**Background**

Packing robots pick up sealed packs and trays with vacuum grippers. The part that touches the goods wears out and is changed often. Packs arrive at uneven heights and slightly tilted, so a stiff cup misses its seal or dents them. We need a bellows vacuum suction cup as a wearing part for these grippers. We are a plastics moulder.

**Goals**

- Lift 0.97 kg of smooth, dry, airtight goods with an upward acceleration of 1 g, on a vacuum of 60 kPa (0.6 bar below atmosphere).
- Take up 12 mm of height difference along the centre line.
- Seal on a face that slopes 10° in any direction, when pressed about halfway.
- Press on the goods with no more than 5 N over that 12 mm.
- Open again by itself when the line is vented.
- Be changed by hand, without tools.

**Constraints**

- Fitting on the gripper: a flat shoulder 17 mm across, then a stem 11.8 mm in diameter and 2.3 mm long, then a barb of 13.5 mm. The cup must seal and hold on it without further parts.
- Free height below the shoulder: 40 mm at most.
- The goods offer a clear patch 50 mm across, and the robot places the cup within 2 mm of its centre.
- Air way through the cup: at least 7 mm clear.
- Use: indoors, dry, at room temperature, lifting along the centre line.
- Volume: 10,000 a year.
- One operator tends each press and can trim and inspect, but not assemble.
- Our moulds are fed from above; we can't trim a runner anywhere else.

## Design

**What the cup has to carry and how far it must give**

The load is 0.97 kg × 9.81 × 2 = 19.0 N, counting gravity and the 1 g lift. To carry it by a vacuum of 60 kPa alone takes 19.0 / 0.06 = 317 mm², a circle of 20.1 mm. The patch less the placing error leaves 46 mm for the lip. Everything else is a balance: the wall must be soft enough to close under 5 N and stiff enough not to cave in.

**Decisions on the folds**

1. **One piece, with no stiffening rings.** Rings inside the folds would allow a thinner wall. They would also mean three loose pieces to insert in every cup, 30,000 a year, and the operator can't assemble. The wall does the whole job.

2. **Three folds at 8.2 mm pitch.** The fold rims are 34 mm across and the flanks lie at 30° to the level. Each rim is about 3.6 mm high at its inner crest, so each of the two gaps between rims can close by 8.2 − 3.6 = 4.6 mm. The lowest rim can come down about 4.1 mm onto the flattened lip. That makes 2 × 4.6 + 4.1 = 13.3 mm before the shoulder gives anything, and I rate the stroke at 14 mm.
   - Two folds at this pitch lose 4.6 mm and leave about 9 mm, which is too little. Taller folds with steeper flanks could win it back, but every hinge would then bend further.
   - Four folds at this pitch stand 33 + 8.2 = 41.2 mm high, over the 40 mm limit.

3. **Throats of 19.7 mm.** Vacuum acts on the open area at each root and pushes the folds together, while the load pulls them apart. The two upper throats have 305 mm² each, so 60 kPa gives 18.3 N against 19.0 N. The wall carries the remaining 0.7 N in tension. The lowest throat is 20.5 mm. I estimate that the folds stay stacked up to 22 N, which leaves 3 N in hand.

4. **A wall of 1.25 mm.** Bending stiffness goes with the cube of the thickness. I estimate 3.7 N to close 14 mm.
   - At 1.5 mm the force would be 3.7 × 1.2³ = 6.4 N, over the limit.
   - At 1 mm the wall has half the stiffness. Folds held open would cave in at an estimated 24 kPa, before the loaded folds close at about 26 kPa. At 1.25 mm they close at about 30 kPa and hold to about 42 kPa.

5. **Roots even, rims solid.** At each root the outside radius is 0.6 mm and the inside radius 1.85 mm about the same centre, so the hinge keeps the full 1.25 mm. The rims are 2.5 mm deep from inner crest to outer edge. This keeps the crests at 29 mm, which matters when the cup leaves its core.

**The lip and the grip on the barb**

6. **A 41 mm lip that thins outward.** It stays inside the 46 mm available and reaches 3.5 mm beyond the folds all round. Its underside is a smooth cone, about 9° from the level, that flattens on contact. The thickness falls from 1.25 mm at the root to 0.6 mm at the edge, so the edge follows the goods first. 

7. **An 11 mm bore with a step.** The bore stretches 7% over the stem (11.8 / 11 = 1.07), which should seal without an O-ring. It is 2.3 mm long, like the stem. Below it a 14 mm recess takes the 13.5 mm barb, which catches under the step. The neck is 17 mm across at the top, to match the shoulder, so the gripping land is about 3 mm thick. A 0.3 mm radius at the mouth leads the barb in. The bore must open by 23% to pass it (13.5 / 11 = 1.23), which a soft compound bears.

8. **An open centre.** There is no floor or screen inside. The narrowest place is the 11 mm bore.

**A compound that stretches and a mould that lets go**

9. **Plasticised PVC of 50 Shore A, a soft vinyl classed here as TPE.** Its modulus is about 2.5 MPa. Ordinary TPU is about eight times stiffer and would need some 30 N to close. The grade must stretch at least 250%. It is translucent green, so bubbles show against a light.

10. **Injection moulding round a core.** Blow moulding suits plain bellows, but only air shapes the inside of the folds, and this cup needs solid rims and a controlled lip. Two cavity halves open sideways to free the outer creases. One turned core, whose tip is a poppet that plugs the bore, forms the whole air way, so no split line crosses the bore or the lip's underside.

11. **Stripping by stretch.** The 19.7 mm throats must pass the core's 29 mm crests: 29 / 19.7 = 1.47, a stretch of 47%. With rims only as deep as the wall, the crests would be 31.5 mm and the stretch 60%.

12. **The gate at the neck.** Melt enters the thickest wall and runs toward the lip, pushing the air ahead of it. The gate is fed from above at the neck's outer edge. Its 1.5 mm stub runs out in the taper of the neck and is trimmed level with the seat. The seam, 0.2 mm wide and 0.05 mm high, stops short of the seat and the lip's sealing edge.

**Making the cup**

1. Close the halves round the core and inject at the neck.
2. Open the halves sideways.
3. Lift the poppet, blow air under the warm cup to swell the throats, and strip it off the core.
4. Trim the gate level with the seat.
5. Let the cup cool with its lip unloaded, so that it doesn't set in a wave.
6. Check against a light for bubbles and torn roots.

**Fitting and changing it**

There are no bought parts, cables or hoses in the cup; air passes through the gripper's fitting.

1. Wet the neck and push it over the barb until the seat meets the shoulder.
2. Lower the lip onto the goods, draw the vacuum and lift.
3. Vent to release. The wall's own spring opens the folds.
4. To change the cup, vent the line and pull it off by hand.

**Check against the brief**

| Target | Verdict |
|---|---|
| 0.97 kg at 1 g, 60 kPa | To be tested. The throats give 18.3 N of the 19.0 N and the wall carries the rest; the neck should hold about 30 N even when vented |
| 12 mm height difference | To be tested; the gaps allow about 13.3 mm, and the 14 mm rating also needs some give in the shoulder |
| 10° slope, pressed halfway | To be tested for sealing. At 7 mm the lip's edges move 7 ± 3.6 mm, within the stroke |
| 5 N pressing force | To be tested; estimate 3.7 N at 14 mm |
| Opens when vented | To be tested |
| Changed by hand | To be tested; about 30 N to pull off |
| Fits and seals on the fitting | Sizes match, with 7% stretch on the stem; seal to be tested |
| 40 mm height | Met, 33 mm |
| 50 mm patch, 2 mm placing error | Met, 41 mm lip in 46 mm |
| 7 mm air way | Met, 11 mm |
| 10,000 a year, no assembly | One moulding with one trim; output to be tested |
| Feed from above | Met |
| Indoors, dry, room temperature | Within the usual range of plasticised PVC |

The cup weighs about 7 g. These weak spots stay open:

- If the goods can't rise, the folds are held open and would cave in at about 42 kPa, below the 60 kPa supply. The buyer must say whether packs can jam. If they can, the gripper must keep the vacuum under 42 kPa until the goods rise, or the wall must be redesigned within the 5 N.
- Full stroke and full slope don't go together.
- Side loads can buckle the bellows.
- Above 22 N the folds may pull open, so the pull-off force must be measured. At 60 kPa sample cups must hold 2 × 19 = 38 N before I release the cup for lifting, or a hard stop could drop a pack. If they fall short, the part that lets go first must be changed: a wider lip within the 46 mm, or a tighter grip on the barb that can still be pulled off by hand.
- Leaky cartons and film need a lower payload, found by trial.
- The roots work hardest, at an estimated 24% strain, and their life is untested. I need the number of lifts a cup must last from the buyer, to cycle samples that far.

design.py (build123d, millimetres) builds the pieces and their assembly, and ends with product, the parts list, where each made piece names the folder of its shop programs. Its other words: order: each copy with the way it comes from, and how far; show: about six seconds of the product at work; stands: false if it is held, hung or bolted down; mounted: what a wall, door or bench holds; part_of: the larger machine; limbs: a latch, tab or flap that bends as part of its piece; carries: the load of its use; yearly: how many are made in a year; spec: the ratings, loads, sizes and flows of such a product; tools: tool points with their payload.

FILE: design.py
"""Bellows vacuum suction cup: one soft moulding with a neck, three folds and a thin lip."""
import math

from build123d import *


HEIGHT = 33  # free height, from the lip to the seat on top of the neck

# Compound: the wall, the lip and the neck's grip are sized for this hardness
SHORE_A = 50
GRADE = f"plasticised PVC, {SHORE_A} Shore A, translucent green, elongation 250% or more"
MATERIAL = "TPE"

# Lip
LIP_D = 41
LIP_EDGE = 0.6  # the lip thins outward from the full wall to this; an edge of 0.5 would not fill

# Bellows
FOLDS = 3
FOLD_D = 34
FOLD_PITCH = 8.2
LOW_RIM_Z = 7
FLANK_ANGLE = 30  # of the folds and the shoulder, from the level
WALL = 1.25  # keeps the soft folds round under vacuum while they lift the payload
RIM_R = 0.6
CREASE_R = 0.6  # in the hollow of each rim and root

# Neck: stretches 7% over the gripper's barbed fitting (stem 11.8, as long as the bore; barb 13.5)
NECK_D = 17
NECK_FOOT_D = 18.2
NECK_EDGE_R = 0.8
NECK_BLEND_R = 0.8
BORE_D = 11
BORE_LENGTH = 2.3
LEAD_IN_R = 0.3
RECESS_D = 14  # the barb catches under the step into this recess

# Seam and gate: in the split of the mould (the XZ plane)
SEAM_W = 0.2
SEAM_HEIGHT = 0.05
GATE_D = 1.5
GATE_X = 8.1  # its stub lies on the side of the neck, but is fed from above and trimmed level with the seat
SPLIT_ANGLE = -35

# Work
STROKE = 14
TILT = 15  # each way
VACUUM_BAR = 0.6
PAYLOAD_KG = 0.97
LIFT_G = 1  # the robot's upward acceleration
GRAVITY = 9.81
# The working load is 19 N, and the folds stay stacked up to 22 N. The lip seals far outside the 19.7 throat and lets go
# at up to 43 N, twice the working load; the neck leaves its barb at up to 45 N, or at 30 N when it is changed by hand.
LOAD_N = round(PAYLOAD_KG * GRAVITY * (1 + LIFT_G))

# Corners of the wall before they are rounded
SLOPE = math.tan(math.radians(FLANK_ANGLE))
SINE = math.sin(math.radians(FLANK_ANGLE))
WALL_ACROSS = WALL / SINE
RIM_X = FOLD_D / 2 - RIM_R + RIM_R / SINE
ROOT_X = RIM_X - FOLD_PITCH / 2 / SLOPE
RIM_ZS = [LOW_RIM_Z + fold * FOLD_PITCH for fold in range(FOLDS)]
ROOT_ZS = [z - FOLD_PITCH / 2 for z in RIM_ZS]
NECK_FOOT_Z = RIM_ZS[-1] + (RIM_X - NECK_FOOT_D / 2) * SLOPE
RECESS_Z = RIM_ZS[-1] + (RIM_X - WALL_ACROSS - RECESS_D / 2) * SLOPE
STEP_Z = HEIGHT - BORE_LENGTH
THROAT_R = CREASE_R + WALL


def corners(sketch, points):
    """The sketch's vertices at these (radius, height) points."""
    return [sketch.vertices().sort_by_distance((x, z, 0))[0] for x, z in points]


def outer_wall():
    """Corners of the outside, from the lowest root up to the top rim."""
    return [point for root, rim in zip(ROOT_ZS, RIM_ZS) for point in ((ROOT_X, root), (RIM_X, rim))]


def lip_throat():
    """Inside corner of the lowest root. The lip's underside is tangent to an arc about the crease's centre, so the root keeps the full wall."""
    root, edge = Vector(ROOT_X, ROOT_ZS[0]), Vector(LIP_D / 2, 0)
    back = math.degrees(math.atan2(root.Y - LIP_EDGE, edge.X - root.X))  # slope of the lip's back
    reach = CREASE_R / math.sin(math.radians(FLANK_ANGLE + back) / 2)
    span = root + Vector(reach, 0).rotate(Axis.Z, (FLANK_ANGLE - back) / 2) - edge  # from the edge to the crease's centre
    underside = Axis(edge, span.rotate(Axis.Z, math.degrees(math.asin(THROAT_R / span.length))))
    corner = underside.intersect(Axis(root - (WALL_ACROSS, 0), (1, SLOPE)))
    return corner.X, corner.Y


def skin_section():
    """Half section of all that the outside encloses: lip, folds, shoulder and neck."""
    folds = outer_wall()
    lip_top, neck_foot, neck_top = (LIP_D / 2, LIP_EDGE), (NECK_FOOT_D / 2, NECK_FOOT_Z), (NECK_D / 2, HEIGHT)
    with BuildSketch(Plane.XZ) as skin:
        with BuildLine():
            Polyline((0, 0), (LIP_D / 2, 0), lip_top, *folds, neck_foot, neck_top, (0, HEIGHT), close=True)
        make_face()
        fillet(corners(skin, [lip_top]), LIP_EDGE / 2)
        fillet(corners(skin, folds[0::2]), CREASE_R)  # roots
        fillet(corners(skin, folds[1::2]), RIM_R)  # rims
        fillet(corners(skin, [neck_foot]), NECK_BLEND_R)
        fillet(corners(skin, [neck_top]), NECK_EDGE_R)
    return skin.sketch


def airway_section():
    """Half section of the air way: the lip's sealing cone, three chambers, the barb's recess and the bore."""
    folds = [(x - WALL_ACROSS, z) for x, z in outer_wall()]
    folds[0] = lip_throat()
    recess = [(RECESS_D / 2, RECESS_Z), (RECESS_D / 2, STEP_Z)]
    mouth = (BORE_D / 2, HEIGHT)
    with BuildSketch(Plane.XZ) as airway:
        with BuildLine():
            Polyline((0, 0), (LIP_D / 2, 0), *folds, *recess, (BORE_D / 2, STEP_Z), mouth, (0, HEIGHT), close=True)
        make_face()
        fillet(corners(airway, folds[0::2]), THROAT_R)  # throats
        fillet(corners(airway, folds[1::2] + recess), CREASE_R)
    return airway.sketch


def seam_section():
    """Section of the seam on both sides; it keeps off the lip's edge and the seat, which seal."""
    skin = skin_section()
    with BuildSketch(Plane.XZ) as seam:
        add(Plane.XZ.to_local_coords(skin))
        offset(amount=SEAM_HEIGHT)
        with Locations((BORE_D / 2, LIP_EDGE)):
            Rectangle(LIP_D, HEIGHT - NECK_EDGE_R - LIP_EDGE, align=Align.MIN, mode=Mode.INTERSECT)
        mirror(about=Plane.YZ)
    return seam.sketch


def outside():
    """The cup as a solid, before the air way is taken out."""
    skin, seam = skin_section(), seam_section()
    with BuildPart() as body:
        revolve(skin, Axis.Z)
        extrude(seam, amount=SEAM_W / 2, both=True)
        # Stub of the gate; it runs out in the neck's taper
        with BuildSketch(Plane.XY.offset(NECK_FOOT_Z)):
            with Locations((GATE_X, 0)):
                Circle(GATE_D / 2)
        extrude(amount=HEIGHT - NECK_FOOT_Z)
    return body.part


def make_cup():
    body, airway = outside(), airway_section()
    with BuildPart() as cup:
        add(body)
        # Air way, open from the lip to the neck
        revolve(airway, Axis.Z, mode=Mode.SUBTRACT)
        # Lead-in for the barb
        seat = cup.faces().filter_by(Plane.XY).sort_by(Axis.Z)[-1]
        fillet(seat.inner_wires()[0].edges(), LEAD_IN_R)
    return cup.part


if __name__ == "__main__":
    cup = make_cup()
    assembly = Compound(children=[
        Location((0, 0, 0), (0, 0, SPLIT_ANGLE)) * cup,  # Cup-1
    ])


# Vacuum closes the bellows against about 3.7 N, and the wall's own spring opens them again.
# With the payload they close at 0.3 bar; held open by work that cannot rise, they would cave in at about 0.42 bar.
STROKE_RADIUS = 573
WAIST_Z = ROOT_ZS[1]
WAIST_BAND = CREASE_R


def arc(travel):
    """Degrees for so many millimetres of stroke."""
    return round(math.degrees(travel / STROKE_RADIUS), 2)


def flexing(name, low, high, at, limits):
    """The ring of the wall between two heights, as a part of the cup that flexes."""
    return {"name": name, "of": "Cup-1", "box": [[-LIP_D, -LIP_D, low], [LIP_D, LIP_D, high]],
            "at": at, "axis": [0, 1, 0], "range": limits}


def pose(stroke, tilt, seconds):
    return {"move": {"Cup-stroke": arc(stroke), "Cup-fold": arc(stroke / 2), "Cup-tilt": tilt}, "seconds": seconds}


product = {
    "name": "Bellows vacuum suction cup",
    "yearly": 10000,
    "part_of": "vacuum gripper of a packing robot",
    "stands": False,  # loose it rests on its lip; at work it hangs by its neck on the gripper's fitting
    "mounted": ["Cup-1"],
    "pieces": {
        "Cup": {"folder": "cup", "material": MATERIAL, "grade": GRADE, "shore_a": SHORE_A, "finish": "#50cc74 translucent plastic"},
    },
    "limbs": [
        flexing("Cup-tilt", -WALL, WAIST_Z - WAIST_BAND / 2, [0, 0, WAIST_Z], [-TILT, TILT]),
        flexing("Cup-stroke", ROOT_ZS[2], HEIGHT + WALL, [-STROKE_RADIUS, 0, ROOT_ZS[2]], [0, arc(STROKE)]),
        flexing("Cup-fold", WAIST_Z + WAIST_BAND / 2, ROOT_ZS[2], [-STROKE_RADIUS, 0, WAIST_Z], [0, arc(STROKE / 2)]),
    ],
    "tools": [{"on": "Cup-1", "at": [0, 0, 0], "payload_kg": PAYLOAD_KG}],
    "carries": [{"on": ["Cup-1"], "newtons": LOAD_N}],  # the payload, lifted at 1 g
    "order": [{"put": ["Cup-1"]}],
    "show": [
        pose(STROKE / 2, TILT, 1.2),  # the lip settles on sloping work
        pose(STROKE / 2, -TILT, 1.2),  # and follows it the other way
        pose(STROKE, 0, 1.2),  # vacuum on: the folds close
        pose(STROKE, 0, 0.8),  # the work is carried
        pose(0, 0, 1.6),  # vented: the folds spring back
    ],
    "spec": {
        "size": [LIP_D, LIP_D, HEIGHT],
        "grams": 7,
        "flows": [{"of": "air", "bar": -VACUUM_BAR, "in": [0, 0, WALL], "out": [0, 0, HEIGHT - WALL], "bore": 7}],
    },
}
